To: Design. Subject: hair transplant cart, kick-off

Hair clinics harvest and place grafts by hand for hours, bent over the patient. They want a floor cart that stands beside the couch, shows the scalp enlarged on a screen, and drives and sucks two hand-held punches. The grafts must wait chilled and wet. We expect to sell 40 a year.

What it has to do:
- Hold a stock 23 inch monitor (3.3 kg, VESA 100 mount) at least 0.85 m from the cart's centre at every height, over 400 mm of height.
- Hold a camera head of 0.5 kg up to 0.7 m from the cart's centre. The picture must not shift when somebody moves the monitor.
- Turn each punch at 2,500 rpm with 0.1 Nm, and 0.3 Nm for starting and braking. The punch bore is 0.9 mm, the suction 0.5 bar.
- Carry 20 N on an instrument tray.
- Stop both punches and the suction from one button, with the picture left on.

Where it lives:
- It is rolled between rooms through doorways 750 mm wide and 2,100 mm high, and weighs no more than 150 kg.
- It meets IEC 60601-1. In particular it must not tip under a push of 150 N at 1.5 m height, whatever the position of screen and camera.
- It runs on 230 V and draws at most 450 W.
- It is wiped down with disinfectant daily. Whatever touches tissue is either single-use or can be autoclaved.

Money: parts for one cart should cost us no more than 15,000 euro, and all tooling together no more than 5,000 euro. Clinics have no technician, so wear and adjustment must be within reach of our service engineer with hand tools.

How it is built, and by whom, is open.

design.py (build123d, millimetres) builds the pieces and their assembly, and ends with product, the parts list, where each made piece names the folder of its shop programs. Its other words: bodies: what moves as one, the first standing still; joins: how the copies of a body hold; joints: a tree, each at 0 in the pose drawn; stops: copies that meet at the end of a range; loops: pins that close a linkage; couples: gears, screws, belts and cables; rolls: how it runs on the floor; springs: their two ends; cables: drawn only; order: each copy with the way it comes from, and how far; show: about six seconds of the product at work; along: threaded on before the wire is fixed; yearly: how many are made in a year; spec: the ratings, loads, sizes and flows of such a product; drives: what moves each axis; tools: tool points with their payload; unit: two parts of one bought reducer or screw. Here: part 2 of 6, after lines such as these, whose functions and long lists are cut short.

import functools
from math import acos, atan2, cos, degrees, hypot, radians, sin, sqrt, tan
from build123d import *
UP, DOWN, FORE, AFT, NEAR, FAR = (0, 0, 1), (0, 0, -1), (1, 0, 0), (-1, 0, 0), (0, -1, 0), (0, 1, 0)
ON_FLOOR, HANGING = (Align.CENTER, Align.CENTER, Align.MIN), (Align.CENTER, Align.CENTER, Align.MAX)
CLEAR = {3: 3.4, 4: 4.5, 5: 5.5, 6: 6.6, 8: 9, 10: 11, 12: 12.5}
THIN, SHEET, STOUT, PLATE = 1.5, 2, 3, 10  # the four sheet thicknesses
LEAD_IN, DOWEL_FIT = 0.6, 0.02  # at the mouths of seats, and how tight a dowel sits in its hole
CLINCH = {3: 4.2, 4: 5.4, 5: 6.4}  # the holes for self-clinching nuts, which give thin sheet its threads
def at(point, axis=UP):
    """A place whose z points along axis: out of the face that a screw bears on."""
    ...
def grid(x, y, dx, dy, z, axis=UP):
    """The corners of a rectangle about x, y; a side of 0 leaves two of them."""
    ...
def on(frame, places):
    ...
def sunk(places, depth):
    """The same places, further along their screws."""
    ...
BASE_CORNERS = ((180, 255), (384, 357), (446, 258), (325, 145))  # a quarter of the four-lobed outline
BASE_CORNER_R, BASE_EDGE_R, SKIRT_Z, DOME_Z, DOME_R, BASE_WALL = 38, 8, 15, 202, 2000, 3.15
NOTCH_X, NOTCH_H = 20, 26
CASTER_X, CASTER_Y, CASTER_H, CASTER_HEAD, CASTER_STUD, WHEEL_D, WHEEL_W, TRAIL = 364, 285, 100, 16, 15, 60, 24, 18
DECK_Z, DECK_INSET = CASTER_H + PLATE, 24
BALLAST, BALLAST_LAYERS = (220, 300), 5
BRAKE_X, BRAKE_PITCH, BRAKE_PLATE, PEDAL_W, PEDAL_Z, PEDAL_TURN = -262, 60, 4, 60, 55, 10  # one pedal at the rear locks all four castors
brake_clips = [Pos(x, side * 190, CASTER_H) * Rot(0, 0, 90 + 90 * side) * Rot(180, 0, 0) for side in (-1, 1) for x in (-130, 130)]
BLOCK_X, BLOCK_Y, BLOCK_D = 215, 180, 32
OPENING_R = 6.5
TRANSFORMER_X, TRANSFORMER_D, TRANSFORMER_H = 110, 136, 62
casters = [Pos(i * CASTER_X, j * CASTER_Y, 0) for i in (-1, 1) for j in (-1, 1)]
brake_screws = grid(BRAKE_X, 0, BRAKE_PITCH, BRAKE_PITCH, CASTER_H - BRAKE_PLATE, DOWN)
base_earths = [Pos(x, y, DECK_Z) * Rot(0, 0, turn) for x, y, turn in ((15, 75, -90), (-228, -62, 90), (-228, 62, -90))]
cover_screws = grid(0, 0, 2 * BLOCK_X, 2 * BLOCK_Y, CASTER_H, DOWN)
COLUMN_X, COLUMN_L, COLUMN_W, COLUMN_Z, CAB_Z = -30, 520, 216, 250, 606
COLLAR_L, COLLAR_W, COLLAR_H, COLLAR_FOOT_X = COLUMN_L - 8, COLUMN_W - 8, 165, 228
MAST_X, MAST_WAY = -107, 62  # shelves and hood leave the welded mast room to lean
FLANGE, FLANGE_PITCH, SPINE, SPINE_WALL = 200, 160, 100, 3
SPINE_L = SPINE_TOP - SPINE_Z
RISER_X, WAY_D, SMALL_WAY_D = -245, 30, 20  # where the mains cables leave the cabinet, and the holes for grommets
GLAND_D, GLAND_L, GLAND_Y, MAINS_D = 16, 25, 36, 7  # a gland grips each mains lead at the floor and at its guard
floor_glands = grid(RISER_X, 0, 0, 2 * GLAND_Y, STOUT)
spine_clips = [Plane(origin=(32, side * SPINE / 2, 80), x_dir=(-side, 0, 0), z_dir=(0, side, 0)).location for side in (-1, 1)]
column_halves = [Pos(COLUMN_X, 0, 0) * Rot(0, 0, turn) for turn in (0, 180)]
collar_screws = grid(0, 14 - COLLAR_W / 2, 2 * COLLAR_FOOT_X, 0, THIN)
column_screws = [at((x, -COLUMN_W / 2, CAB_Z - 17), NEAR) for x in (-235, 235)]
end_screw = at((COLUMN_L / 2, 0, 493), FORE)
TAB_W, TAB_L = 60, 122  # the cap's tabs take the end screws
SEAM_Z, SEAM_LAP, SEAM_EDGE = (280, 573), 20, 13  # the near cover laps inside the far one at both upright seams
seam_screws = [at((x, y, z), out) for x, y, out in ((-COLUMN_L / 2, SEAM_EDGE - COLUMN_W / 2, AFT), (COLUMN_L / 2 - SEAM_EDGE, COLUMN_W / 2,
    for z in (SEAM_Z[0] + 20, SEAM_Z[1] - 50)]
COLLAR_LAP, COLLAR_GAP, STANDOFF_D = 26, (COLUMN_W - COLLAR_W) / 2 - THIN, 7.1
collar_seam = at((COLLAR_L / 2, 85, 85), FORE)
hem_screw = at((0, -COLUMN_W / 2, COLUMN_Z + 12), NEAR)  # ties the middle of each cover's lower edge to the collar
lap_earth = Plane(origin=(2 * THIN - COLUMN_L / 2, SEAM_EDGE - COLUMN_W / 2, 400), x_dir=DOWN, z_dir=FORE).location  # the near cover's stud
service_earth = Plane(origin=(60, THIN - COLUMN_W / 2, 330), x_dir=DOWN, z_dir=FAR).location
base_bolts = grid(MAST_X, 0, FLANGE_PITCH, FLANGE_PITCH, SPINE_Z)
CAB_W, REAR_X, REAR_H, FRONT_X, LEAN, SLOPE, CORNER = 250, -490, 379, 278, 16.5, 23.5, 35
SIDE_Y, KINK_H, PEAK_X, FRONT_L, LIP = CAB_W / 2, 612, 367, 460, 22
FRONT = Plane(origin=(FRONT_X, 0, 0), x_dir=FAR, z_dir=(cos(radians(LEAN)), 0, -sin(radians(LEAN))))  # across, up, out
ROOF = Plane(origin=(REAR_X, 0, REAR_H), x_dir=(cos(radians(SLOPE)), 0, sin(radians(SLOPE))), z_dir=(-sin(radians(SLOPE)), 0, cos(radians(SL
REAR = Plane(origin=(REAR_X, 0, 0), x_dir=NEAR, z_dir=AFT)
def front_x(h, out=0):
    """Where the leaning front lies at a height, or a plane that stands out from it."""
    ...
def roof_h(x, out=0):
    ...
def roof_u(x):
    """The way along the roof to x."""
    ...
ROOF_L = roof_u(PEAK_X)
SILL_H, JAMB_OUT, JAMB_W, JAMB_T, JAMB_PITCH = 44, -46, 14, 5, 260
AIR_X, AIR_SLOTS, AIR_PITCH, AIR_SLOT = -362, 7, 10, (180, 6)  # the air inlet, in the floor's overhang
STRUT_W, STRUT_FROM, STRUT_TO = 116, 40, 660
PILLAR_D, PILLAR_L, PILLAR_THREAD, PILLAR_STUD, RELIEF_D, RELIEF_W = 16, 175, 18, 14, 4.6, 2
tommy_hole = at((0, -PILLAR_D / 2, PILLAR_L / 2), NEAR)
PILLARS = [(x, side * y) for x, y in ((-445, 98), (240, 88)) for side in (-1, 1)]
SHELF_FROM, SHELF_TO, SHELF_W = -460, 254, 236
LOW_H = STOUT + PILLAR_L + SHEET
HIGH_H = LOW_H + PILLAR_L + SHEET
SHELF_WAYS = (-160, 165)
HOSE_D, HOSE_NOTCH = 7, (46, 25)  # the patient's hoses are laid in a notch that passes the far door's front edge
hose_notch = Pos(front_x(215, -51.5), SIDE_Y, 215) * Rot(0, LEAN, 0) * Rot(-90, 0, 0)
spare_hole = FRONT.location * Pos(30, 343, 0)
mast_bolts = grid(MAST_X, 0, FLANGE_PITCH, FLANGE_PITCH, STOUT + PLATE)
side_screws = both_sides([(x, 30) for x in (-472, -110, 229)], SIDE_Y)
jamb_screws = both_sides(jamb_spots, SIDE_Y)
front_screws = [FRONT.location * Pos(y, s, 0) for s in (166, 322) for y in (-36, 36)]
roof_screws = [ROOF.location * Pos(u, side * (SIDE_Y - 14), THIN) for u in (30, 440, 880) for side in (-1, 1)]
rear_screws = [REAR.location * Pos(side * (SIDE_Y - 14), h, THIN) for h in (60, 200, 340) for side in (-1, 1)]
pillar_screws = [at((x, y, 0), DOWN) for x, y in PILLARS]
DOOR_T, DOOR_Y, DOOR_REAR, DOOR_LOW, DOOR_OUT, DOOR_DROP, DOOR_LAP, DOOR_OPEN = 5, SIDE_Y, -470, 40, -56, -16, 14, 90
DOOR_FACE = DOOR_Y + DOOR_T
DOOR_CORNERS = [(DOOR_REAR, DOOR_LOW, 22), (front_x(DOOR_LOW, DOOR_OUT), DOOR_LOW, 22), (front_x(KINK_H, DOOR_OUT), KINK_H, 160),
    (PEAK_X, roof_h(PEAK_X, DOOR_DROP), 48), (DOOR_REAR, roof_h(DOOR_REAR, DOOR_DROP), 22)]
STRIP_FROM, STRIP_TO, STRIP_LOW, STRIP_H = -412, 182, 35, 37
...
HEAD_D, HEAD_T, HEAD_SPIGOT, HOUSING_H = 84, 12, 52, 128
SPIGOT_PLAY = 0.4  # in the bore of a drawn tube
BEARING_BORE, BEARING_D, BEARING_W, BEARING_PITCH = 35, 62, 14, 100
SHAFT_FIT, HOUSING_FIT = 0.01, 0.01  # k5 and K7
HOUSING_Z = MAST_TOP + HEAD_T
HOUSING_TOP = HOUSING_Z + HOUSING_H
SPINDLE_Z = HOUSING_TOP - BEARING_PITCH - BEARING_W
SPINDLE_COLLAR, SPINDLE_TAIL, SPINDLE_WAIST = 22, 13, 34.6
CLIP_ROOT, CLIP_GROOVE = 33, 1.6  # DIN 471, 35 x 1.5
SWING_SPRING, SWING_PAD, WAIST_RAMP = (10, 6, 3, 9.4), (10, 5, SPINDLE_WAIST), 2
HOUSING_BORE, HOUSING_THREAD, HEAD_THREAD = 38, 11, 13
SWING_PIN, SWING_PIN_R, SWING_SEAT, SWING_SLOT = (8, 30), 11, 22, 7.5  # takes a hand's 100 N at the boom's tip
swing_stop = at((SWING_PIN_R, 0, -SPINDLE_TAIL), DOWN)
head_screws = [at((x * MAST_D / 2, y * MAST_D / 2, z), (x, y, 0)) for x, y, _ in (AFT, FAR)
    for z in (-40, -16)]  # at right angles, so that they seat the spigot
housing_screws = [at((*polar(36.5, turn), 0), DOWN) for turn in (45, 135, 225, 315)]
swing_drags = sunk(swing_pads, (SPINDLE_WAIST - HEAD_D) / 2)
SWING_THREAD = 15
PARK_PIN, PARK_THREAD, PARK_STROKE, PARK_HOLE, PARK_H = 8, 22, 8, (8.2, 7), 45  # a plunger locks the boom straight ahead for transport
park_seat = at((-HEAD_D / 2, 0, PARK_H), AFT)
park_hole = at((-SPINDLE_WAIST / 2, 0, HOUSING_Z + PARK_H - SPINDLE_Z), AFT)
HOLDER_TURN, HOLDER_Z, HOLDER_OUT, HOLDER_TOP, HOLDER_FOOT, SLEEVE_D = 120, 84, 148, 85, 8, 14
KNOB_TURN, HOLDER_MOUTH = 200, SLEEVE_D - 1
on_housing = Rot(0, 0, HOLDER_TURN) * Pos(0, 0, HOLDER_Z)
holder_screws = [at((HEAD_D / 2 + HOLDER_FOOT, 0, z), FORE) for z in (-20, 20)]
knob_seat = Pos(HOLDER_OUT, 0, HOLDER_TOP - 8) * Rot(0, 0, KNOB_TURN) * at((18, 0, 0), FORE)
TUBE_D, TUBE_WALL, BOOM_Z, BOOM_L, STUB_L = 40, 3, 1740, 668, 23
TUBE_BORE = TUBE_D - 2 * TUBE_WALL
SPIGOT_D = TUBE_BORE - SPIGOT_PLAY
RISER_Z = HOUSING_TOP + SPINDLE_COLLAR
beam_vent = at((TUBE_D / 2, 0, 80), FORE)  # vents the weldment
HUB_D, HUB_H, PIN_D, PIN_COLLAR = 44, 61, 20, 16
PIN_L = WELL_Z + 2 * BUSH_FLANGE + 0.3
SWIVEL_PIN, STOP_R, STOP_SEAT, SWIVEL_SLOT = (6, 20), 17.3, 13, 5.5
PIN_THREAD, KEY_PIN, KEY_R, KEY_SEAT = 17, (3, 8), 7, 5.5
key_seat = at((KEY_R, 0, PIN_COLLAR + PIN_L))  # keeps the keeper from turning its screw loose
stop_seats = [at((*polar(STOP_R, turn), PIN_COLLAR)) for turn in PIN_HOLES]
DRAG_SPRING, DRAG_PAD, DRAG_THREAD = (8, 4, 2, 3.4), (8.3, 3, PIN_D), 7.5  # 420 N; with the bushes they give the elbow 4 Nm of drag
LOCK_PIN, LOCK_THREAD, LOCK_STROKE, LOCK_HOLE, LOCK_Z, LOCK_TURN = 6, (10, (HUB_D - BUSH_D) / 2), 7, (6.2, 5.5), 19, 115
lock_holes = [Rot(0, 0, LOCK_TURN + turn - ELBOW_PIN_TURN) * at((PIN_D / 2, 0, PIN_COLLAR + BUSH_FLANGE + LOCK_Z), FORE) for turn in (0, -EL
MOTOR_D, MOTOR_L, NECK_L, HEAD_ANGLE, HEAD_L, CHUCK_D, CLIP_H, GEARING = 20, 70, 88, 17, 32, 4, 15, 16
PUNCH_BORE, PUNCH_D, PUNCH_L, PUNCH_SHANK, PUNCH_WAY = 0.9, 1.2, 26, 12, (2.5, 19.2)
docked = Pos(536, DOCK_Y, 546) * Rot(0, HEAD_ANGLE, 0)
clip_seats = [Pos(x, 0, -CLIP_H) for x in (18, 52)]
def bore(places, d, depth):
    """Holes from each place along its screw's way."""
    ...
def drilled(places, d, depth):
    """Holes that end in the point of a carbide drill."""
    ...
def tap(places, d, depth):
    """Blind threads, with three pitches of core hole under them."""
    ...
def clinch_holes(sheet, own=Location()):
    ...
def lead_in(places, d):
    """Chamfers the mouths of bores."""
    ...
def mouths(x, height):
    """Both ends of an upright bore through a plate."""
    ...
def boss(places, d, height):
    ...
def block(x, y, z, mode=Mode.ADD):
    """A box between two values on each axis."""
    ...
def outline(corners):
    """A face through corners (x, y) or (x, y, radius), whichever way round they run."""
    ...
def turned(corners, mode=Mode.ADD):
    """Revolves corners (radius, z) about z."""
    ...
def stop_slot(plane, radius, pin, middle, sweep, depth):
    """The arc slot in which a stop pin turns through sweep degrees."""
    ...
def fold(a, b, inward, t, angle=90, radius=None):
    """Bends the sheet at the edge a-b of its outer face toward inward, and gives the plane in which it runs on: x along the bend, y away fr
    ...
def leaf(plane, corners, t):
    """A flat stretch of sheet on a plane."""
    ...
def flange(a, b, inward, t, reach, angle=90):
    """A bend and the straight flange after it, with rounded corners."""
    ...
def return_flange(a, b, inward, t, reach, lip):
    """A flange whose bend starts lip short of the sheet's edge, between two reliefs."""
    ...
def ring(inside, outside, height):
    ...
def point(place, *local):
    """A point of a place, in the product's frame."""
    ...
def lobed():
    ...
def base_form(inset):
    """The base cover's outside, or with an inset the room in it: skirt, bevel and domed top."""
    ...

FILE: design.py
def make_base_cover():
    with BuildPart() as cover:
        add(base_form(0))
        add(base_form(BASE_WALL), mode=Mode.SUBTRACT)
        with BuildSketch(), Locations((COLUMN_X, 0)):
            RectangleRounded(COLLAR_L + 4, COLLAR_W + 4, OPENING_R)
        extrude(amount=DOME_Z + 1, mode=Mode.SUBTRACT)
        with BuildSketch(Plane.XZ), Locations((NOTCH_X, SKIRT_Z)):
            Triangle(a=2 * NOTCH_H * tan(radians(30)), B=60, C=60, align=(Align.CENTER, Align.MIN))
        extrude(amount=BASE_CORNERS[1][1], mode=Mode.SUBTRACT)
        block((-BASE_CORNERS[2][0], BRAKE_X), (-PEDAL_W / 2, PEDAL_W / 2), (0, PEDAL_Z), Mode.SUBTRACT)
    return cover.part


def make_cover_block():  # glued under the dome
    with BuildPart() as post:
        Cylinder(BLOCK_D / 2, DOME_Z - DECK_Z, align=ON_FLOOR)
        with Locations((-hypot(BLOCK_X, BLOCK_Y), 0, DOME_Z - DOME_R - DECK_Z)):
            Sphere(DOME_R - BASE_WALL - 0.1, rotation=(90, 0, 90), mode=Mode.INTERSECT)
        bore([at((0, 0, 0), DOWN)], 6, 12)
    return post.part


def make_base_plate():
    with BuildPart() as plate:
        with BuildSketch(Plane.XY.offset(CASTER_H)):
            add(lobed())
            offset(amount=-DECK_INSET)
        extrude(amount=PLATE)
        bore(sunk(casters, -DECK_Z), 12, PLATE)  # a castor is screwed in from below, with the cover in place
        bore(sunk(base_bolts, PLATE), CLEAR[10], PLATE)
        bore(cover_screws, CLEAR[5], PLATE)
        bore([at((TRANSFORMER_X, 0, DECK_Z))] + sunk(brake_screws, BRAKE_PLATE), 8, PLATE)
        bore(brake_clips, 4, PLATE)
        bore(base_earths, 5, PLATE)
        bore([half * Pos(0, 0, DECK_Z - THIN) * screw for half in column_halves for screw in collar_screws], 5, PLATE)
    return plate.part


def make_ballast():  # under the mast, against the boom
    with BuildPart() as plate:
        with BuildSketch():
            RectangleRounded(*BALLAST, 15)
        extrude(amount=PLATE)
        bore(grid(0, 0, FLANGE_PITCH, FLANGE_PITCH, PLATE), CLEAR[10], PLATE)
    return plate.part


def make_flange():
    with BuildPart() as plate:
        with BuildSketch():
            RectangleRounded(FLANGE, FLANGE, 15)
            Circle(WAY_D / 2, mode=Mode.SUBTRACT)  # vents the weldment
        extrude(amount=PLATE)
        bore(grid(0, 0, FLANGE_PITCH, FLANGE_PITCH, PLATE), CLEAR[10], PLATE)
    return plate.part


def make_spine():  # the column has one height, and the boom does the reaching
    with BuildPart() as tube:
        with BuildSketch():
            RectangleRounded(SPINE, SPINE, 2 * SPINE_WALL)
            RectangleRounded(SPINE - 2 * SPINE_WALL, SPINE - 2 * SPINE_WALL, SPINE_WALL, mode=Mode.SUBTRACT)
        extrude(amount=SPINE_L)
        bore(spine_clips, 4, SPINE_WALL)
    return tube.part


def column_half(length, width, low, high, short=0.3):
    """One side and one end of the column; two of them close it. The side's free edge stops short of the corner."""
    x, y = length / 2 - 2 * THIN, -width / 2
    block((short - length / 2, x), (y, y + THIN), (low, high))
    end = fold((x, y, low), (x, y, high), FAR, THIN)
    leaf(end, [(0, 0), (high - low, 0), (high - low, width - 3 * THIN - 0.5), (0, width - 3 * THIN - 0.5)], THIN)


def make_collar():  # its side laps inside the other half's end
    lap = 3 * THIN - COLLAR_L / 2
    with BuildPart() as collar:
        column_half(COLLAR_L, COLLAR_W, 2 * THIN, COLLAR_H, 3 * THIN)
        flange((lap, -COLLAR_W / 2, COLLAR_H), (lap, -COLLAR_W / 2, 2 * THIN), FAR, THIN, COLLAR_LAP)
        for x in (-COLLAR_FOOT_X, COLLAR_FOOT_X):
            flange((x - 16, -COLLAR_W / 2, 2 * THIN), (x + 16, -COLLAR_W / 2, 2 * THIN), FAR, THIN, 20)
        bore(collar_screws, CLEAR[5], THIN)
        bore([collar_seam], CLEAR[4], THIN)
        bore(sunk([Rot(0, 0, 180) * collar_seam], THIN), CLINCH[4], THIN)
        bore(sunk([Pos(0, 0, -DECK_Z) * hem_screw], THIN + COLLAR_GAP), STANDOFF_D, THIN)
    return collar.part


def cover_half():
    column_half(COLUMN_L, COLUMN_W, COLUMN_Z, CAB_Z - 1)
    bore([*column_screws, end_screw], CLEAR[4], THIN)


def make_column_cover():  # the near one
    x, y, (low, high) = COLUMN_L / 2, COLUMN_W / 2, SEAM_Z
    with BuildPart() as cover:
        cover_half()
        return_flange((3 * THIN - x, -y, high), (3 * THIN - x, -y, low), FAR, THIN, SEAM_LAP, 3 * THIN)
        return_flange((x, y - 3 * THIN, low), (x, y - 3 * THIN, high), AFT, THIN, SEAM_LAP, 3 * THIN)
        bore([hem_screw], 4, THIN)
        bore([lap_earth], 5, THIN)
        clinch_holes("Column cover")
    return cover.part


def make_service_cover():  # the far one, which is unscrewed to reach the transformer
    with BuildPart() as cover:
        cover_half()
        bore([hem_screw, *on(Rot(0, 0, 180), seam_screws)], CLEAR[4], THIN)
        bore([service_earth], 5, THIN)
    return cover.part


def channel(x0, x1, width, t, depth, inward):
    """A web on z = 0 with a flange along each long edge."""
    y = width / 2 - 2 * t
    block((x0, x1), (-y, y), (0, inward[2] * t))
    for side in (-1, 1):
        ends = [(x0, side * y, 0), (x1, side * y, 0)][:: side * inward[2]]
        flange(*ends, inward, t, depth - 2 * t)


def make_column_cap():
    with BuildPart() as cap:
        channel(COLUMN_X - COLLAR_L / 2 + 4, COLUMN_X + COLLAR_L / 2 - 4, COLUMN_W - 2 * THIN, SHEET, 28, DOWN)
        for side in (-1, 1):
            x = COLUMN_X + side * (COLUMN_L / 2 - THIN - 2 * SHEET)
            block((COLUMN_X, x), (-TAB_W / 2, TAB_W / 2), (-SHEET, 0))
            flange((x, -side * TAB_W / 2, 0), (x, side * TAB_W / 2, 0), DOWN, SHEET, TAB_L)
        bore(sunk(mast_bolts, STOUT + PLATE), CLEAR[10], SHEET)
        bore([at((RISER_X, 0, 0))], WAY_D, SHEET)
        bore(sunk(floor_glands, STOUT), GLAND_D + 12, SHEET)  # room for the glands' nuts
        clinch_holes("Column cap")
    return cap.part


# ---------------------------------------------------------------- cabinet
def make_floor():
    y, rear, nose = SIDE_Y - SHEET - 2 * STOUT, REAR_X + 5, FRONT_X - 6
    with BuildPart() as floor:
        leaf(Plane.XY, [(rear, -y), (nose - 29, -y), (nose, 29 - y, 5), (nose, y - 29, 5), (nose - 29, y), (rear, y)], STOUT)
        for side in (-1, 1):
            flange(*[(rear, side * y, 0), (nose - 33, side * y, 0)][::side], UP, STOUT, SILL_H - 2 * STOUT)
        bore(sunk(mast_bolts, PLATE), CLEAR[10], STOUT)
        bore(pillar_screws, CLEAR[6], STOUT)
        bore([at((RISER_X, 0, STOUT))], WAY_D + 12, STOUT)
        bore(floor_glands, GLAND_D + 0.5, STOUT)
        bore([pod_way], SMALL_WAY_D, STOUT)
        bore(pod_screws, CLEAR[4], STOUT)
        bore(floor_earths, CLEAR[5], STOUT)
        clinch_holes("Floor")
        with BuildSketch(), Locations((AIR_X, 0)), GridLocations(AIR_PITCH, 0, AIR_SLOTS, 1):
            SlotOverall(*AIR_SLOT, rotation=90)
        extrude(amount=STOUT, mode=Mode.SUBTRACT)
    return floor.part


def door_shape(inset=0):
    with BuildSketch() as shape:
        add(outline(DOOR_CORNERS))
        if inset:
            offset(amount=-inset)
    return shape.sketch


@functools.cache
def make_left_side():
    back = 2 * SHEET * tan(radians(22.5))  # what a bend of 45 degrees takes from each face
    out, rear = -CORNER - back, REAR_X + 2 * SHEET
    bevel, face = CORNER * sqrt(2) - 2 * back, SIDE_Y - CORNER - back - 0.3
    rise = -out * tan(radians(LEAN))
    side = Plane.XZ.offset(SIDE_Y)
    eave = lambda x: (x, roof_h(x, -2 * SHEET))
    foot = Vector(front_x(0, out), -SIDE_Y, 0)
    with BuildPart() as skin:
        extrude(side * outline([(rear, 0), (foot.X, 0), (front_x(KINK_H, out), KINK_H, 5), (*eave(PEAK_X), 3), eave(rear)]), amount=-SHEET, dir=NEAR)
        extrude(side * door_shape(DOOR_LAP), amount=-SHEET, dir=NEAR, mode=Mode.SUBTRACT)
        with BuildSketch(side), Locations(*[(x, SILL_H) for x in STRIP_X]):  # room for the strip's nuts
            RectangleRounded(STRIP_PITCH + 16, 2 * DOOR_LAP, 4, align=(Align.CENTER, Align.MIN))
        extrude(amount=-SHEET, mode=Mode.SUBTRACT)
        corner = fold(foot, foot + FRONT.y_dir * FRONT_L, FAR, SHEET, 45)
        leaf(corner, [(0, 0), (FRONT_L, 0), (FRONT_L, bevel), (rise, bevel)], SHEET)
        front = fold(corner.from_local_coords((rise, bevel)), corner.from_local_coords((FRONT_L, bevel)), corner.z_dir, SHEET, 45)
        leaf(front, [(0, 0), (FRONT_L - rise, 0), (FRONT_L - rise, face), (0, face)], SHEET)
        flange(side.from_local_coords(eave(PEAK_X - 8)), side.from_local_coords(eave(rear + 8)), FAR, SHEET, LIP - 2 * SHEET)
        flange((rear, -SIDE_Y, REAR_H - 12), (rear, -SIDE_Y, 0), FAR, SHEET, LIP - 2 * SHEET)
        bore(side_screws[:3] + jamb_screws[:2] + front_screws, CLEAR[4], SHEET)
        bore(catches[:2] + sunk(tray_screws, TRAY_PLATE), CLEAR[5], SHEET)
        bore(bow_screws + sunk(hinge_screws, HINGE_LEAF + THIN), CLEAR[4], SHEET)
        clinch_holes("Left side")
    return skin.part


def make_right_side():  # the far side
    with BuildPart() as skin:
        add(make_left_side())
        mirror(about=Plane.XZ, mode=Mode.REPLACE)
        with BuildSketch(Plane(hose_notch)), Locations((HOSE_D / 2 + 1, 0)):
            RectangleRounded(*HOSE_NOTCH, 4, align=(Align.MAX, Align.CENTER))
        extrude(amount=-SHEET, mode=Mode.SUBTRACT)
        bore([spare_hole], CLEAR[4], SHEET)
    return skin.part


def make_jamb():  # stiffens the door opening's front edge
    with BuildPart() as jamb:
        with BuildSketch():
            SlotOverall(JAMB_PITCH + 60, JAMB_W)
        extrude(amount=JAMB_T)
        bore(grid(0, 0, JAMB_PITCH, 0, JAMB_T), 4, JAMB_T)
    return jamb.part


def make_roof_bow():
    inner, outer, back, front = BOW_Y - BOW_BAR / 2, BOW_Y + BOW_BAR / 2, -BOW_BACK - 8, HINGE_L / 2 - 5
    half = [(-BOW_W / 2, inner, 8), (back, inner, 3), (back, outer, 3), (front, outer, 3), (front, inner, 3), (BOW_W / 2, inner, 8)]
    with BuildPart() as bow:
        extrude(outline(half + [(x, -y, r) for x, y, r in reversed(half)]), amount=BOW_T, dir=DOWN)
        bore(grid(0, 0, HINGE_PITCH, 2 * BOW_Y, 0) + grid(-BOW_BACK, 0, 0, 2 * BOW_Y, 0), 4, BOW_T)
    return bow.part


def make_hinge_backing():  # spreads a hinge's load over the door
    with BuildPart() as plate:
        with BuildSketch():
            RectangleRounded(HINGE_L - 10, 18, 4)
        extrude(amount=SHEET)
        bore(grid(0, 0, HINGE_PITCH, 0, SHEET), CLEAR[4], SHEET)
    return plate.part


STRUT = FRONT.location * Pos(0, 0, -SHEET) * Rot(0, 0, 90)


def make_front_strut():  # backs the front's seam, and carries tray, console and dock
    own = STRUT.inverse()
    with BuildPart() as strut:
        channel(STRUT_FROM, STRUT_TO, STRUT_W, STOUT, 20, DOWN)
        clinch_holes("Front strut", own)
    return strut.part


ROOF_TAB = ROOF.location * Pos(ROOF_L + 3, 0, -THIN) * Rot(0, SLOPE + BROW_TILT, 0) * Pos(0, 0, 2 * THIN)
TOP_BOSS = Plane(top_screw).to_local_coords(ROOF_TAB.position).Z * -1


def make_roof():
    own = ROOF.location.inverse()
    with BuildPart() as roof:
        with BuildSketch():
            add(outline([(0, -SIDE_Y, 2), (ROOF_L, -SIDE_Y, 2), (ROOF_L, SIDE_Y, 2), (0, SIDE_Y, 2)]))
            with Locations((roof_u(MAST_X) + 20, 0)):
                RectangleRounded(130, 64, 20, mode=Mode.SUBTRACT)
        extrude(amount=THIN)
        block((ROOF_L, ROOF_L + 3), (-15, 15), (0, THIN))
        flange((ROOF_L + 3, 15, 0), (ROOF_L + 3, -15, 0), UP, THIN, 30, -SLOPE - BROW_TILT)
        bore(on(own, roof_screws + sunk(hinge_screws, HINGE_LEAF)), CLEAR[4], THIN)
        bore(on(own, sunk(bow_screws, -THIN)), 10, THIN)
        bore(on(own, hood_screws), CLEAR[4], THIN)
        bore(on(own, sunk([light * hole for light in lights for hole in light_holes], -THIN)), CLEAR[4], THIN)
        bore(on(own, sunk([top_screw], TOP_BOSS)), CLINCH[4], THIN)
    return roof.part


def make_rear_panel():  # with vents for fans and loudspeakers
    own = REAR.location.inverse()
    with BuildPart() as panel_:
        with BuildSketch():
            with Locations((0, (REAR_H - 2) / 2)):
                RectangleRounded(CAB_W - 4, REAR_H - 2, 3)
            for units, rows, radius in ((fans, 9, 40), (speakers, 5, 24)):
                for unit in on(own, units):
                    for row in range(rows):
                        h = 8 * (row - rows // 2)
                        with Locations(unit * Pos(0, h)):
                            SlotOverall(2 * round(sqrt(radius**2 - h**2)) - 4, 4.5, mode=Mode.SUBTRACT)
            with Locations(own * inlet * Pos(0, 0, -THIN)):
                RectangleRounded(48, 28, 2, mode=Mode.SUBTRACT)
        extrude(amount=THIN)
        bore(on(own, rear_screws + inlet_guard_screws), CLEAR[4], THIN)
        bore(on(own, sunk([fan * hole for fan in fans for hole in fan_holes], -THIN)), CLEAR[4], THIN)
        bore(on(own, sunk([speaker * hole for speaker in speakers for hole in speaker_holes], -THIN)), CLEAR[3], THIN)
        bore([own * panel_earth], CLEAR[5], THIN)
        clinch_holes("Rear panel", own)
    return panel_.part


def make_pillar():
    with BuildPart() as pillar:
        neck, top = PILLAR_L + RELIEF_W, PILLAR_L + PILLAR_STUD
        turned([(0, 0), (PILLAR_D / 2, 0), (PILLAR_D / 2, PILLAR_L), (RELIEF_D / 2, PILLAR_L), (RELIEF_D / 2, neck), (3, neck), (3, top - 0.6),
                (2.4, top), (0, top)])
        tap([at((0, 0, 0), DOWN)], 6, PILLAR_THREAD)
        bore([tommy_hole], 5, PILLAR_D)
    return pillar.part


def shelf():
    channel(SHELF_FROM, SHELF_TO, SHELF_W, SHEET, LIP, DOWN)
    bore([at((x, y, 0)) for x, y in PILLARS], CLEAR[6], SHEET)
    bore([at((MAST_X, 0, 0))], MAST_WAY, SHEET)
    bore([at((x, 0, 0)) for x in SHELF_WAYS], WAY_D, SHEET)


def make_lower_shelf():
    own = Pos(0, 0, -LOW_H)
    with BuildPart() as sheet:
        shelf()
        bore(on(own, traps), TRAP_D + 2, SHEET)
        clinch_holes("Lower shelf", own)
        with BuildSketch(), Locations(*on(own, coolers)):
            RectangleRounded(COOLER_FAN + 4, COOLER_FAN + 4, 5)
        extrude(amount=-SHEET, mode=Mode.SUBTRACT)
        bore(on(own, quivers), QUIVER_D + 0.4, SHEET)
        bore([at((*point(pump, *PUMP_BARB)[:2], 0)) for pump in pumps], 24, SHEET)
        bore([at((-395, 0, 0))], 80, SHEET)
    return sheet.part


def make_upper_shelf():
    own = Pos(0, 0, -HIGH_H)
    with BuildPart() as sheet:
        shelf()
        bore(on(own, sunk(on(supply, supply_holes), -SHEET)), CLEAR[4], SHEET)
        bore(on(own, sunk(on(board, board_holes), BOARD_T + STANDOFF_H - SHEET)), CLINCH[3], SHEET)
        clinch_holes("Upper shelf", own)
    return sheet.part


def guard(room):
    """A cap over a room of length, width and height, with a foot on each side."""
    length, width, height = room
    with BuildSketch() as walls:
        RectangleRounded(length + 2 * GUARD_WALL, width + 2 * GUARD_WALL, GUARD_WALL)
    extrude(walls.sketch, amount=height + GUARD_WALL)
    with BuildSketch() as feet:
        SlotCenterToCenter(2 * guard_feet(room)[1].position.Y, 16, rotation=90)
    extrude(feet.sketch, amount=GUARD_FOOT)
    Box(*room, align=ON_FLOOR, mode=Mode.SUBTRACT)
    bore(guard_feet(room), CLEAR[4], GUARD_FOOT)


def make_terminal_guard():  # shuts the power supply's terminal strip in; it has a gland for the mains lead, and a slot for each other
    length, width, height = TERMINAL_ROOM
    with BuildPart() as cap:
        guard(TERMINAL_ROOM)
        block((-length, 0), (-width / 2, width / 2), (0, SUPPLY[2] + 0.5), Mode.SUBTRACT)
        bore([terminal_gland], GLAND_D + 0.5, GUARD_WALL)
        with BuildSketch(Plane.XY.offset(height)):
            for y, d in TERMINALS.values():
                with Locations((TERMINAL_X - terminal_guard.position.X - length / 2, y)):
                    SlotCenterToCenter(length, d + 1)
        extrude(amount=GUARD_WALL, mode=Mode.SUBTRACT)
    return cap.part


def make_board_cover():  # the leads leave by gates that are too narrow for a finger
    with BuildPart() as cap:
        guard(COVER_ROOM)
        with BuildSketch(Plane.YZ), Locations(*[(y, 0) for y in COVER_GATES]):
            SlotOverall(2 * GATE[1], GATE[0], rotation=90)
        extrude(amount=COVER_ROOM[0], both=True, mode=Mode.SUBTRACT)
    return cap.part


def make_inlet_guard():  # shuts the back of the mains inlet in
    length, width, depth = INLET_ROOM
    with BuildPart() as cap:
        with BuildSketch():
            RectangleRounded(length + 2 * GUARD_WALL, width + 2 * GUARD_WALL, GUARD_WALL)
        extrude(amount=-depth - GUARD_WALL)
        with BuildSketch():
            SlotCenterToCenter(2 * inlet_bosses[1].position.X, 11)
        extrude(amount=-14)
        Box(*INLET_ROOM, align=HANGING, mode=Mode.SUBTRACT)
        bore(inlet_bosses, 3.3, 14)
        bore([inlet_gland], GLAND_D + 0.5, GUARD_WALL)
        bore([inlet_earth], 4, GUARD_WALL)
    return cap.part


def make_door():
    with BuildPart() as door:
        extrude(Plane.XZ * door_shape(), amount=DOOR_T / 2, both=True)
        bore(on(Pos(0, DOOR_Y + DOOR_T / 2, 0), sunk(door_screws[:4], HINGE_LEAF) + sunk(strip_screws[:4], THIN)), 5, DOOR_T)
    return door.part


def make_door_strip():
    with BuildPart() as strip:
        with BuildSketch(Plane.XZ), Locations(((STRIP_FROM + STRIP_TO) / 2, STRIP_LOW + STRIP_H / 2)):
            RectangleRounded(STRIP_TO - STRIP_FROM, STRIP_H, 2)
        extrude(amount=THIN / 2, both=True)
        bore(on(Pos(0, DOOR_FACE + THIN / 2, 0), strip_screws[:4]), CLEAR[4], THIN)
    return strip.part


def console_form(inset):
    with BuildPart() as form:
        with BuildSketch(Plane.XZ):
            add(outline(CONSOLE_SIDE))
            if inset:
                offset(amount=-inset, kind=Kind.INTERSECTION)
        extrude(amount=CONSOLE_Y - inset, both=True)
        rims = [edge for edge in form.edges() if abs(edge.center().Y) > SIDE_Y and edge.center().X > NAPE[0] + inset + 1]
        chamfer(rims, CONSOLE_BEVEL - (2 - sqrt(2)) * inset)
    return form.part


def cabinet_nose(gap):
    """The room that the cabinet's front takes in the console."""
    y, out = SIDE_Y + gap, gap
    with BuildPart() as nose:
        across = Plane(origin=FRONT.origin, x_dir=FRONT.x_dir, z_dir=-FRONT.y_dir)
        extrude(across * outline([(-y, -200), (y, -200), (y, out - CORNER), (y - CORNER, out), (CORNER - y, out), (-y, out - CORNER)]), amount=FRONT_L,
            dir=FRONT.y_dir)
        extrude(Plane.XZ * outline([(200, 300), (PEAK_X + 2, 300), (PEAK_X + 2, roof_h(PEAK_X + 2, THIN + gap)), (200, roof_h(200, THIN + gap))]),
            amount=y, both=True)
    return nose.part

def make_console():
    with BuildPart() as console:
        add(console_form(0))
        add(console_form(CONSOLE_WALL), mode=Mode.SUBTRACT)
        extrude(Plane.XZ * outline([*CONSOLE_EDGE, (300, roof_h(300, THIN + 1)), (300, 400)]), amount=CAB_W, both=True, mode=Mode.SUBTRACT)
        add(cabinet_nose(0.5), mode=Mode.SUBTRACT)
        for side in (-1, 1):
            block((NAPE[0], CONSOLE_EDGE[-1][0]), (side * (SIDE_Y - 10), side * CONSOLE_Y), (KINK_H, CREST[1]), Mode.SUBTRACT)
        block((NAPE[0], NAPE[0] + CONSOLE_WALL), (-CONSOLE_Y, CONSOLE_Y), (KINK_H, roof_h(NAPE[0], THIN + 2)), Mode.SUBTRACT)  # blunts the edge over the roof
        seats = sunk(dock_screws, DOCK_PLATE)
        boss(sunk([*seats, *console_screws, dock_heel], 1), 16, CONSOLE_OUT + SHEET - 1)
        boss(sunk(pegs, 1), 22, PEG_PAD - 1)
        boss(sunk([top_screw], 1), 14, TOP_BOSS - 1)
        with BuildPart():
            with Locations(sunk([top_screw], 1)[0]):
                Box(60, CONSOLE_WALL, TOP_BOSS - 1, align=(Align.MIN, Align.CENTER, Align.MAX))
            add(console_form(1), mode=Mode.INTERSECT)
        bore(seats, CLEAR[5], CONSOLE_OUT + SHEET)
        bore(pegs, 8.5, PEG_PAD)
        bore(console_screws, CLEAR[4], CONSOLE_OUT + SHEET)
        bore([top_screw], CLEAR[4], TOP_BOSS)
        bore([lead_way], SMALL_WAY_D, CONSOLE_WALL + 1)
        bore(ports, 10.4, CONSOLE_WALL + 1)
        bore([stop_button], 22.4, CONSOLE_WALL + 1)  # IEC 60947-5-1, 22 mm
    return console.part


def make_dock():
    face, side, own = Plane.XY.offset(CONSOLE_OUT), Plane.YZ.offset(DOCK_Y), FRONT.location.inverse()
    with BuildPart() as dock:
        extrude(side * outline([(*corner, 5) for corner in DOCK_SIDE]), amount=DOCK_W / 2, both=True)
        with Locations(own * docked * Pos(60, 0, -CLIP_H)):  # the handpiece's trough
            Box(300, DOCK_W - 12, 80, align=ON_FLOOR, mode=Mode.SUBTRACT)
        extrude(side * outline(DOCK_HOLLOW), amount=DOCK_W / 2 - 6, both=True, mode=Mode.SUBTRACT)
        with BuildSketch(face), Locations((DOCK_Y, (DOCK_FROM + DOCK_TO) / 2)):
            RectangleRounded(DOCK_W + 20, DOCK_TO - DOCK_FROM, 8)
        extrude(amount=DOCK_PLATE)
        with BuildSketch(face), Locations((CLEAT_Y, CLEAT_S)):  # cable cleat
            RectangleRounded(14, 56, 4)
        extrude(amount=26)
        block((CLEAT_Y - 7, CLEAT_Y - 3), (CLEAT_S - 18, CLEAT_S + 18), (CONSOLE_OUT + 14, CONSOLE_OUT + 20), Mode.SUBTRACT)
        bore(on(own, dock_screws), CLEAR[5], DOCK_PLATE)
        bore(dock_dimples, 16, 2)
        bore(on(own * docked, clip_seats), 2.8, 12)
    return dock.part


def make_tray_bracket():
    ear = TRAY_ROOT / 2 + TRAY_EAR
    with BuildPart() as bracket:
        with BuildSketch(), Locations((0, (TRAY_FROM + TRAY_TO) / 2)):
            RectangleRounded(TRAY_PLATE_W, TRAY_TO - TRAY_FROM, 10)
        extrude(amount=TRAY_PLATE)
        with BuildSketch(Plane.YZ):
            with Locations((TRAY_S, TRAY_OUT)):
                Circle(TRAY_HUB)
            add(outline([(TRAY_S - 36, 1), (TRAY_TO - 2, 1), (TRAY_S + TRAY_HUB, TRAY_OUT), (TRAY_S - TRAY_HUB + 1, TRAY_OUT)]))
        extrude(amount=ear, both=True)
        block((-TRAY_ROOT / 2, TRAY_ROOT / 2), (TRAY_FROM, TRAY_TO), (TRAY_PLATE, 80), Mode.SUBTRACT)
        own = FRONT.location.inverse()
        bore(on(own, tray_screws), CLEAR[5], TRAY_PLATE)
        bore([own * tray_bolt], CLEAR[6], 2 * ear)
    return bracket.part


def make_tray():
    tip = max(x for x, _ in TRAY_SIDE)
    heel = Rot(0, LEAN, 0)
    with BuildPart() as tray:
        with BuildSketch(Plane.XZ):
            add(outline([(*corner, 5) for corner in TRAY_SIDE]))
            Circle(TRAY_HUB)
            with Locations(TRAY_RIB_AT), GridLocations(TRAY_RIB_PITCH, 0, 3, 1):
                Circle(TRAY_RIB_R)
        extrude(amount=TRAY_W / 2, both=True)
        plan = [(-40, TRAY_ROOT / 2), (40, TRAY_ROOT / 2), (120, TRAY_W / 2, 60), (tip + 1, TRAY_W / 2, 14)]
        extrude(outline(plan + [(x, -y, *r) for x, y, *r in reversed(plan)]), amount=100, both=True, mode=Mode.INTERSECT)
        with Locations(heel * Pos(TRAY_PLATE - TRAY_OUT, 0, -10)):  # the heel bears on the bracket
            Box(TRAY_HUB, TRAY_ROOT, 36, align=(Align.MIN, Align.CENTER, Align.CENTER))
        extrude(Plane.XZ * outline([(110, 38), (268, 60), (268, 100), (110, 100)]), amount=TRAY_W / 2 - 8, both=True, mode=Mode.SUBTRACT)
        extrude(Plane.XZ * outline(TRAY_FIN), amount=FIN_W / 2, both=True)
        bore([at((0, -TRAY_ROOT / 2, 0), NEAR)], CLEAR[6], TRAY_ROOT)
    return tray.part


def make_receiver_pod():
    y = POD_W / 2
    with BuildPart() as pod:
        with BuildSketch(Plane.YZ):
            add(outline([(-y, 0), (-y, 22 - POD_H, 4), (22 - y, -POD_H, 4), (y - 22, -POD_H, 4), (y, 22 - POD_H, 4), (y, 0)]))
        extrude(amount=POD_D / 2, both=True)
        block((3 - POD_D / 2, POD_D / 2 - 3), (16 - y, y - 16), (12 - POD_H, 0), Mode.SUBTRACT)
        bore(on(Pos(-POD_X, 0, -STOUT), pod_screws), 3.3, 13)
        bore([at((0, 0, -POD_H), DOWN)], 5, 12)
    return pod.part


def hood_form(inset):
    with BuildPart() as form:
        with BuildSketch(Plane.XZ):
            add(outline([(HOOD_FOOT - 30, roof_h(HOOD_FOOT) - 55), HOOD_BACK, HOOD_NOSE, (HOOD_NOSE[0], roof_h(HOOD_FOOT) - 55)]))
            if inset:
                offset(amount=-inset, kind=Kind.INTERSECTION)
        extrude(amount=HOOD_W / 2 - inset, both=True)
        chamfer([edge for edge in form.edges() if abs(edge.center().Y) > 1 and edge.center().Z > REAR_H + 60], HOOD_BEVEL - 0.6 * inset)
    return form.part


def make_hood():
    with BuildPart() as hood:
        add(hood_form(0))
        add(hood_form(HOOD_WALL), mode=Mode.SUBTRACT)
        for screw in hood_screws:
            with Locations(ROOF.location * Pos(ROOF.to_local_coords(screw.position).X, (1 if screw.position.Y > 0 else -1) * 62, THIN)):
                Box(14, 23, 14, align=ON_FLOOR)
        split(bisect_by=ROOF.offset(THIN))
        bore(sunk(hood_screws, THIN), 3.3, 14)
        bore([at((MAST_X, 0, HOOD_NOSE[1]))], MAST_WAY, 30)
        bore([hood_way], WAY_D, HOOD_WALL + 1)
    return hood.part


# ---------------------------------------------------------------- graft path and small turned pieces
def make_cold_cup():
    with BuildPart() as cup:
        Cylinder(CUP_D / 2, CUP_H, align=ON_FLOOR)
        bore([at((0, 0, CUP_H))], JAR_D + 0.4, CUP_H - CUP_FLOOR)
        chamfer(cup.edges().filter_by(GeomType.CIRCLE).group_by(Axis.Z)[-1], 1)
        with Locations(*cup_holes):
            CounterSinkHole(CLEAR[4] / 2, CUP_SINK / 2, counter_sink_angle=90)
    return cup.part


def make_graft_jar():  # 75 ml; the basket slides down the funnel into a well, which centres it under the lid's seat
    r, inner, well, brim = JAR_D / 2, JAR_D / 2 - JAR_WALL, STRAINER_WELL[0] / 2, JAR_FLOOR + STRAINER_WELL[1]
    with BuildPart() as jar:
        turned([(0, 0), (r - 1, 0), (r, 1), (r, JAR_H), (inner + 0.8, JAR_H), (inner, JAR_H - 2), (inner, brim + inner - well), (well, brim), (well, JAR_FLOOR),
                (0, JAR_FLOOR)])
    return jar.part


def make_jar_lid():  # its groove squeezes a soft O-ring 36 x 2.5 by 12%, and two thumbs lift it by its wide rim
    r, plug, root, seat, dip = LID_D / 2, JAR_D / 2 - JAR_WALL - 0.1, SEAL_ROOT / 2, STRAINER_SEAT[0] / 2, DIP_D / 2
    low, high, step, end = SEAL_Z - SEAL_W / 2, SEAL_Z + SEAL_W / 2, -LID_PLUG - STRAINER_SEAT[1], -LID_PLUG - DIP_L
    spigot = [(0, end), (dip, end), (dip, step), (seat - 1.5, step), (seat, step + 1.5), (seat, -LID_PLUG)]
    with BuildPart() as lid:
        turned([*spigot, (plug - 1, -LID_PLUG), (plug, 1 - LID_PLUG), (plug, low), (root, low), (root, high), (plug, high), (plug, 0), (r - 1, 0), (r, 1),
                (r, LID_H - 1), (r - 1, LID_H), (0, LID_H)])
        tap(lid_holes, 6, BARB_THREAD)
        bore(lid_holes, 4, LID_H - end)
    return lid.part


def luer(z, tight=0):
    """A point of the Luer cone, so far from its tip."""
    return (LUER_D - tight + LUER_TAPER * z) / 2, PEN_NOSE + z


def make_implanter():  # with a finger on the vent, suction draws a graft in as far as the stylet; with the vent open, the plunger sets it
    r, shoulder = PEN_D / 2, PEN_NOSE + LUER_L
    with BuildPart() as pen:
        turned([(0, PEN_NOSE), luer(0), luer(LUER_L), (3.5, shoulder), (4.5, shoulder + 1), (4.5, 0), (r, 0), (r, PEN_H - 1), (r - 1, PEN_H), (0, PEN_H)])
        drilled([at((0, 0, PEN_H))], PEN_BORE - 0.2, PEN_DEPTH + 1)
        bore([at((0, 0, PEN_H))], PEN_BORE, PEN_DEPTH)
        bore([at((0, 0, PEN_NOSE), DOWN)], *PEN_WAY)
        bore(sunk([pen_port], -2), 12, 2)
        bore([pen_port], PEN_BARB[0], pen_port.position.X)
        bore([pen_vent], PEN_VENT, PEN_D / 2)  # opens into the plunger's waist over the whole stroke
    return pen.part


def make_depth_guard():  # pushed home on the needle's hub, it lets the needle in as deep as the punch cuts
    r, hole, seat, top = DEPTH_GUARD_D / 2, DEPTH_GUARD_WAY / 2, DEPTH_GUARD_SEAT[0] / 2, NEEDLE_HUB + DEPTH_GUARD_SEAT[1]
    with BuildPart() as sleeve:
        turned([(hole, SKIN_Z), (1.5, SKIN_Z), (r, NEEDLE_HUB - 2), (r, top), (seat + 0.4, top), (seat, top - 0.4), (seat, NEEDLE_HUB), (hole, NEEDLE_HUB)])
    return sleeve.part


def make_plunger():  # the end of the hose barb stands in its waist, and stops it both ways
    stem, low, top = PEN_BORE / 2 - 0.015, pen_port.position.Z - PEN_BARB[0] / 2, PEN_H + PEN_SPRING["fitted_length"]
    waist, high = PLUNGER_WAIST / 2, low + PEN_BARB[0] + PEN_STROKE
    with BuildPart() as plunger:
        turned([(0, PLUNGER_END), (1.8, PLUNGER_END), (2.2, PLUNGER_END + 0.4), (2.2, low), (waist, low), (waist, high), (stem, high), (stem, top), (5, top),
                (5, top + 2.5), (4.5, top + 3), (0, top + 3)])
        drilled([at((0, 0, PLUNGER_END), DOWN)], *STYLET_SEAT)
    return plunger.part


def make_stylet():  # air passes round it in the needle, and a graft doesn't
    with BuildPart() as wire:
        Cylinder(STYLET[0] / 2, STYLET[1], align=ON_FLOOR)
    return wire.part


def make_plunger_spring():
    return ring(PEN_SPRING["outer"] - 2 * PEN_SPRING["wire"], PEN_SPRING["outer"], PEN_SPRING["fitted_length"])


def make_punch(stock=0):  # a blunt tip, its depth guard, and a wider bore toward the handpiece; stock is left for grinding
    guard, r, tip = PUNCH_L - PUNCH_DEPTH, CHUCK_D / 2 + stock / 2, PUNCH_D / 2 + stock
    with BuildPart() as punch:
        turned([(0, 0), (r - 0.2, 0), (r, 0.2), (r, PUNCH_SHANK), (2.75, PUNCH_SHANK), (2.75, guard - 3), (1.5, guard), (tip, guard), (tip, PUNCH_L - 0.4),
                (tip - 0.08, PUNCH_L), (0, PUNCH_L)])
        drilled([at((0, 0, 0), DOWN)], *PUNCH_WAY)
        Hole(PUNCH_BORE / 2, PUNCH_L)
    return punch.part


def make_peg():
    with BuildPart() as peg:
        turned([(0, -PEG_STUD), (3.2, -PEG_STUD), (4, 0.8 - PEG_STUD), (4, -2.5), (3.1, -2.5), (3.1, 0), (7, 0), (7, 2), (4, 2), (4, PEG_L - 5), (8, PEG_L - 5),
                (8, PEG_L - 1.5), (6.5, PEG_L), (0, PEG_L)])
    return peg.part


def make_controller():
    with BuildPart() as pcb:
        with BuildSketch():
            RectangleRounded(*BOARD, 3)
        extrude(amount=BOARD_T)
        bore(board_holes, 3.2, BOARD_T)
    return pcb.part


# ---------------------------------------------------------------- mast
def make_mast():
    with BuildPart() as mast:
        add(ring(MAST_D - 2 * MAST_WALL, MAST_D, MAST_TOP - MAST_Z))
        bore(on(Pos(0, 0, MAST_TOP - MAST_Z), head_screws), CLEAR[6], MAST_WALL + 1)
    return mast.part


def make_mast_clamp():
    with BuildPart() as clamp:
        with BuildSketch() as plan:
            Circle(34)
            with Locations((POST_X, 0)):
                Circle(21)
            with Locations((POST_X / 2, 0)):
                Rectangle(POST_X, 24)
            with Locations((0, -CLAMP_FACE / 2)):
                Rectangle(50, CLAMP_FACE)
            Rectangle(CLAMP_EAR, 22, align=(Align.MAX, Align.CENTER))
            fillet(plan.vertices().filter_by(lambda v: v.X < POST_X + 20 and abs(v.Y) > 1), 5.5)
            Circle(CLAMP_BORE / 2, mode=Mode.SUBTRACT)
            with Locations((POST_X, 0)):
                Circle(POST_BORE / 2, mode=Mode.SUBTRACT)
            Rectangle(CLAMP_EAR, CLAMP_SLIT, align=(Align.MAX, Align.CENTER), mode=Mode.SUBTRACT)
        extrude(amount=CLAMP_T)
        lead_in(mouths(0, CLAMP_T), CLAMP_BORE)
        lead_in(mouths(POST_X, CLAMP_T), POST_BORE)
        bore(sunk([clamp_pinch], -15), 10, 15)
        bore([clamp_pinch], CLEAR[5], 11)
        bore(sunk([clamp_pinch], 11), 5, 20)
        bore(sunk([clamp_grub], -2), 6, 11)
        tap(clamp_holes, 5, 12)
    return clamp.part


def make_post():
    with BuildPart() as post:
        add(ring(POST_D - 2 * POST_WALL, POST_D, POST_TOP - CLAMP_Z[0]))
        bore(post_holes, DOG_HOLE, POST_WALL + 1)
    return post.part


def make_panel_brace():
    with BuildPart() as brace:
        with BuildSketch() as plan:
            Circle(21)
            add(outline([(0, -BRACE_W / 2), (BRACE_L, -BRACE_W / 2, 6), (BRACE_L, BRACE_W / 2, 6), (0, BRACE_W / 2)]))
            fillet(plan.vertices().filter_by(lambda v: 10 < v.X < 20 and abs(v.Y) > 1), 8)
            Circle(POST_BORE / 2, mode=Mode.SUBTRACT)
        extrude(amount=BRACE_T)
        lead_in(mouths(0, BRACE_T), POST_BORE)
        bore(sunk(brace_grubs, -2), 6, 11)
        tap(sunk(brace_screws, STOUT), 5, BRACE_THREAD)
    return brace.part


def make_panel_ledge():
    with BuildPart() as ledge:
        extrude(outline([(*corner, 8) for corner in LEDGE_CORNERS]), amount=STOUT, dir=DOWN)
        bore(on(LEDGE.inverse() * BRACE, brace_screws), CLEAR[5], STOUT)
        bore(sunk(on(panel, panel_holes) + on(cable_bin, bin_holes), -STOUT), CLEAR[4], STOUT)
    return ledge.part


def make_cable_bin():
    with BuildPart() as box:
        with BuildSketch():
            RectangleRounded(*BIN[:2], 4)
        extrude(amount=BIN[2])
        with BuildSketch(Plane.XY.offset(2.5)):
            RectangleRounded(BIN[0] - 5, BIN[1] - 5, 2)
        extrude(amount=BIN[2], mode=Mode.SUBTRACT)
        boss(bin_holes, 10, 14)
        bore(bin_holes, 3.3, 14)
    return box.part


def make_sleeve_holder():  # the whole sleeve goes in and out by the mouth
    r = HEAD_D / 2
    with BuildPart() as holder:
        block((r - 2, r + HOLDER_FOOT), (-10, 10), (-28, 28))
        block((r, HOLDER_OUT), (-6, 6), (-10, 10))
        fillet(holder.edges().filter_by(Axis.X), 3)
        boss([at((HOLDER_OUT, 0, HOLDER_TOP))], SLEEVE_D + 8, HOLDER_TOP + 12)
        boss([knob_seat], 14, 11)
        bore([at((0, 0, 30))], HEAD_D, 60)
        bore([at((HOLDER_OUT, 0, HOLDER_TOP))], SLEEVE_D + 0.6, HOLDER_TOP + 12)
        with Locations(Pos(HOLDER_OUT, 0, HOLDER_TOP) * Rot(0, 0, KNOB_TURN + 90)):
            Box(SLEEVE_D, HOLDER_MOUTH, HOLDER_TOP + 12, align=(Align.MIN, Align.CENTER, Align.MAX), mode=Mode.SUBTRACT)
        bore([knob_seat], 6, 8)
        bore([knob_seat], CLEAR[5], 14)
        bore(holder_screws, CLEAR[5], HOLDER_FOOT + 1)
    return holder.part


def make_box_chassis():
    t, inner, nose = SHEET, BOX_W - SHEET, BOX_L - BOX_BEVEL - 4
    x0, x1, z0, z1 = 3 * t, BOX_L - 3 * t, 2 * t, BOX_H - 2 * t
    with BuildPart() as chassis:
        block((x0, x1), (-t, 0), (z0, z1))
        flange((x0, 0, z0 + 6), (x0, 0, z1 - 6), NEAR, t, 18)
        flange((x1, 0, z1 - 6), (x1, 0, z0 + 6), NEAR, t, 18)
        for z, ends in ((z1, (x0, x1)), (z0, (x1, x0))):
            lid = fold((ends[0], 0, z), (ends[1], 0, z), NEAR, t)
            spot = lambda x, y: (abs(x - ends[0]), y - 2 * t)
            leaf(lid, [spot(x0, 2 * t), spot(x1, 2 * t), spot(x1, inner - BOX_BEVEL - 2), spot(nose, inner - 2 * t), spot(x0, inner - 2 * t)], t)
            edge = sorted([spot(x0, inner - 2 * t), spot(nose - 6, inner - 2 * t)])
            flange(*map(lid.from_local_coords, edge), lid.z_dir, t, 17)
        clinch_holes("Box chassis")
        bore(box_mounts, CLEAR[5], t)
        bore(box_unit_screws, CLEAR[4], t)
        bore([at(BOX_WAYS[0], DOWN), *map(at, BOX_WAYS[1:])], WAY_D, t)
        bore(box_fan_screws, CLEAR[4], t)
        with BuildSketch(), Locations(tuple(box_fan.position)[:2]), GridLocations(10, 0, 5, 1):  # air inlet
            SlotOverall(42, 7.5, rotation=90)
        extrude(amount=t, mode=Mode.SUBTRACT)
        for x in (*range(14, 90, 10), *range(174, 200, 10)):  # outlets
            block((x, x + 4), (-66, -26), (BOX_H - t, BOX_H), Mode.SUBTRACT)
    return chassis.part


def make_box_cover():
    t, back = SHEET, 2 * SHEET * tan(radians(22.5))
    x0, x1 = 2 * t, BOX_L - BOX_BEVEL - back
    bevel, front = BOX_BEVEL * sqrt(2) - 2 * back, BOX_W - BOX_BEVEL - back
    panel_ = lambda reach: [(0, 0), (BOX_H, 0), (BOX_H, reach), (0, reach)]
    with BuildPart() as cover:
        block((x0, x1), (-BOX_W, t - BOX_W), (0, BOX_H))
        leaf(fold((x0, -BOX_W, BOX_H), (x0, -BOX_W, 0), FAR, t), panel_(BOX_W - 2 * t), t)
        corner = fold((x1, -BOX_W, 0), (x1, -BOX_W, BOX_H), FAR, t, 45)
        leaf(corner, panel_(bevel), t)
        leaf(fold(corner.from_local_coords((0, bevel)), corner.from_local_coords((BOX_H, bevel)), corner.z_dir, t, 45), panel_(front), t)
        bore(box_screws, CLEAR[4], t)
        clinch_holes("Box cover")
    return cover.part


# ---------------------------------------------------------------- boom
def make_mast_head():  # its slot ends the boom's swing
    r, spigot = HEAD_D / 2, (MAST_D - SPIGOT_PLAY) / 2 - MAST_WALL
    with BuildPart() as head:
        turned([(0, -HEAD_SPIGOT), (spigot - 1, -HEAD_SPIGOT), (spigot, 1 - HEAD_SPIGOT), (spigot, 0), (r - 0.5, 0), (r, 0.5), (r, HEAD_T - 0.5),
                (r - 0.5, HEAD_T), (0, HEAD_T)])
        stop_slot(Plane.XY.offset(HEAD_T - SWING_SLOT), SWING_PIN_R, SWING_PIN[0], SWING, 2 * SWING_RANGE, SWING_SLOT)
        bore(housing_screws, CLEAR[5], HEAD_T)
        tap(sunk(head_screws, MAST_WALL), 6, HEAD_THREAD)
    return head.part


def make_swing_housing():
    r, seat, low, high = HEAD_D / 2, (BEARING_D - HOUSING_FIT) / 2, SPINDLE_Z - HOUSING_Z + BEARING_W, HOUSING_H - BEARING_W
    with BuildPart() as housing:
        turned([(seat + 0.5, 0), (r - 0.5, 0), (r, 0.5), (r, HOUSING_H - 3), (r - 3, HOUSING_H), (seat + 0.5, HOUSING_H), (seat, HOUSING_H - 0.5), (seat, high),
                (27, high), (27, high - 1), (HOUSING_BORE / 2, high - 1), (HOUSING_BORE / 2, low + 1), (27, low + 1), (27, low), (seat, low), (seat, 0.5)])
        tap(housing_screws, 5, HOUSING_THREAD)
        tap(on(on_housing, sunk(holder_screws, HOLDER_FOOT)), 5, HOUSING_THREAD)
        bore(swing_drags, 12, SWING_THREAD)
        bore(swing_drags, SWING_PAD[0] + 0.3, r - SPINDLE_WAIST / 2)
        bore([park_seat], 16, r - SPINDLE_WAIST / 2 + 1)
    return housing.part


def make_spindle():  # only its collar stands out of the housing
    seat, top, spigot = (BEARING_BORE + SHAFT_FIT) / 2, HOUSING_TOP - SPINDLE_Z, SPIGOT_D / 2
    collar, root, waist = top + SPINDLE_COLLAR, CLIP_ROOT / 2, SPINDLE_WAIST / 2
    tail = [(0, -SPINDLE_TAIL), (seat - 1, -SPINDLE_TAIL), (seat, 1 - SPINDLE_TAIL), (seat, -CLIP_GROOVE), (root, -CLIP_GROOVE), (root, 0), (seat, 0)]
    between = [(seat, BEARING_W + 1), (waist, BEARING_W + 1 + WAIST_RAMP), (waist, BEARING_PITCH - 1 - WAIST_RAMP), (seat, BEARING_PITCH - 1)]
    with BuildPart() as spindle:
        turned([*tail, *between, (seat, top), (21, top), (21, top + 2), (32, top + 2), (32, top + 6), (26, collar - 1), (25, collar), (spigot, collar),
                (spigot, collar + 19), (spigot - 1, collar + 20), (0, collar + 20)])
        bore([swing_stop], SWING_PIN[0] - DOWEL_FIT, SWING_SEAT)
        drilled([park_hole], *PARK_HOLE)
    return spindle.part


def brake_pad(d, thick, shaft):
    """Its face is hollowed to the shaft, which runs along x and touches it at the origin."""
    with BuildPart() as pad:
        boss([at((0, 0, thick))], d, thick + 1)
        chamfer(pad.edges().sort_by(Axis.Z)[-1], 0.3)
        bore([at((d, 0, -shaft / 2), FORE)], shaft, 2 * d)
    return pad.part


def make_swing_pad():
    return brake_pad(*SWING_PAD)


def make_drag_pad():
    return brake_pad(*DRAG_PAD)


def mitred(length, start, end):
    """Boom tube along z, its ends cut at these angles through the axis."""
    with BuildPart() as tube:
        with Locations((0, 0, -TUBE_D)):
            add(ring(TUBE_BORE, TUBE_D, length + 2 * TUBE_D))
        split(bisect_by=Plane(Rot(0, -start, 0)))
        split(bisect_by=Plane(Pos(0, 0, length) * Rot(0, -end, 0)), keep=Keep.BOTTOM)
    return tube.part


def make_boom_riser():
    return mitred(BOOM_Z - RISER_Z, 0, -45)


def make_boom_beam():
    with BuildPart() as beam:
        add(mitred(BOOM_L, -45, -45))
        bore([beam_vent], 3.5, TUBE_WALL + 1)
    return beam.part


def make_boom_stub():
    return mitred(STUB_L, -45, 0)


def make_swivel_pin():
    r, spigot, top = PIN_D / 2 - 0.02, SPIGOT_D / 2, PIN_COLLAR + PIN_L
    with BuildPart() as pin:
        turned([(0, -5), (spigot - 1, -5), (spigot, -4), (spigot, 0), (HUB_D / 2 - 1, 0), (HUB_D / 2, 1), (HUB_D / 2, PIN_COLLAR), (r, PIN_COLLAR),
                (r, top - LEAD_IN), (r - LEAD_IN, top), (0, top)])
        tap([at((0, 0, top))], 8, PIN_THREAD)
        bore(stop_seats, SWIVEL_PIN[0] - DOWEL_FIT, STOP_SEAT)
        bore([key_seat], KEY_PIN[0] - DOWEL_FIT, KEY_SEAT)
        bore(lock_holes, *LOCK_HOLE)
    return pin.part
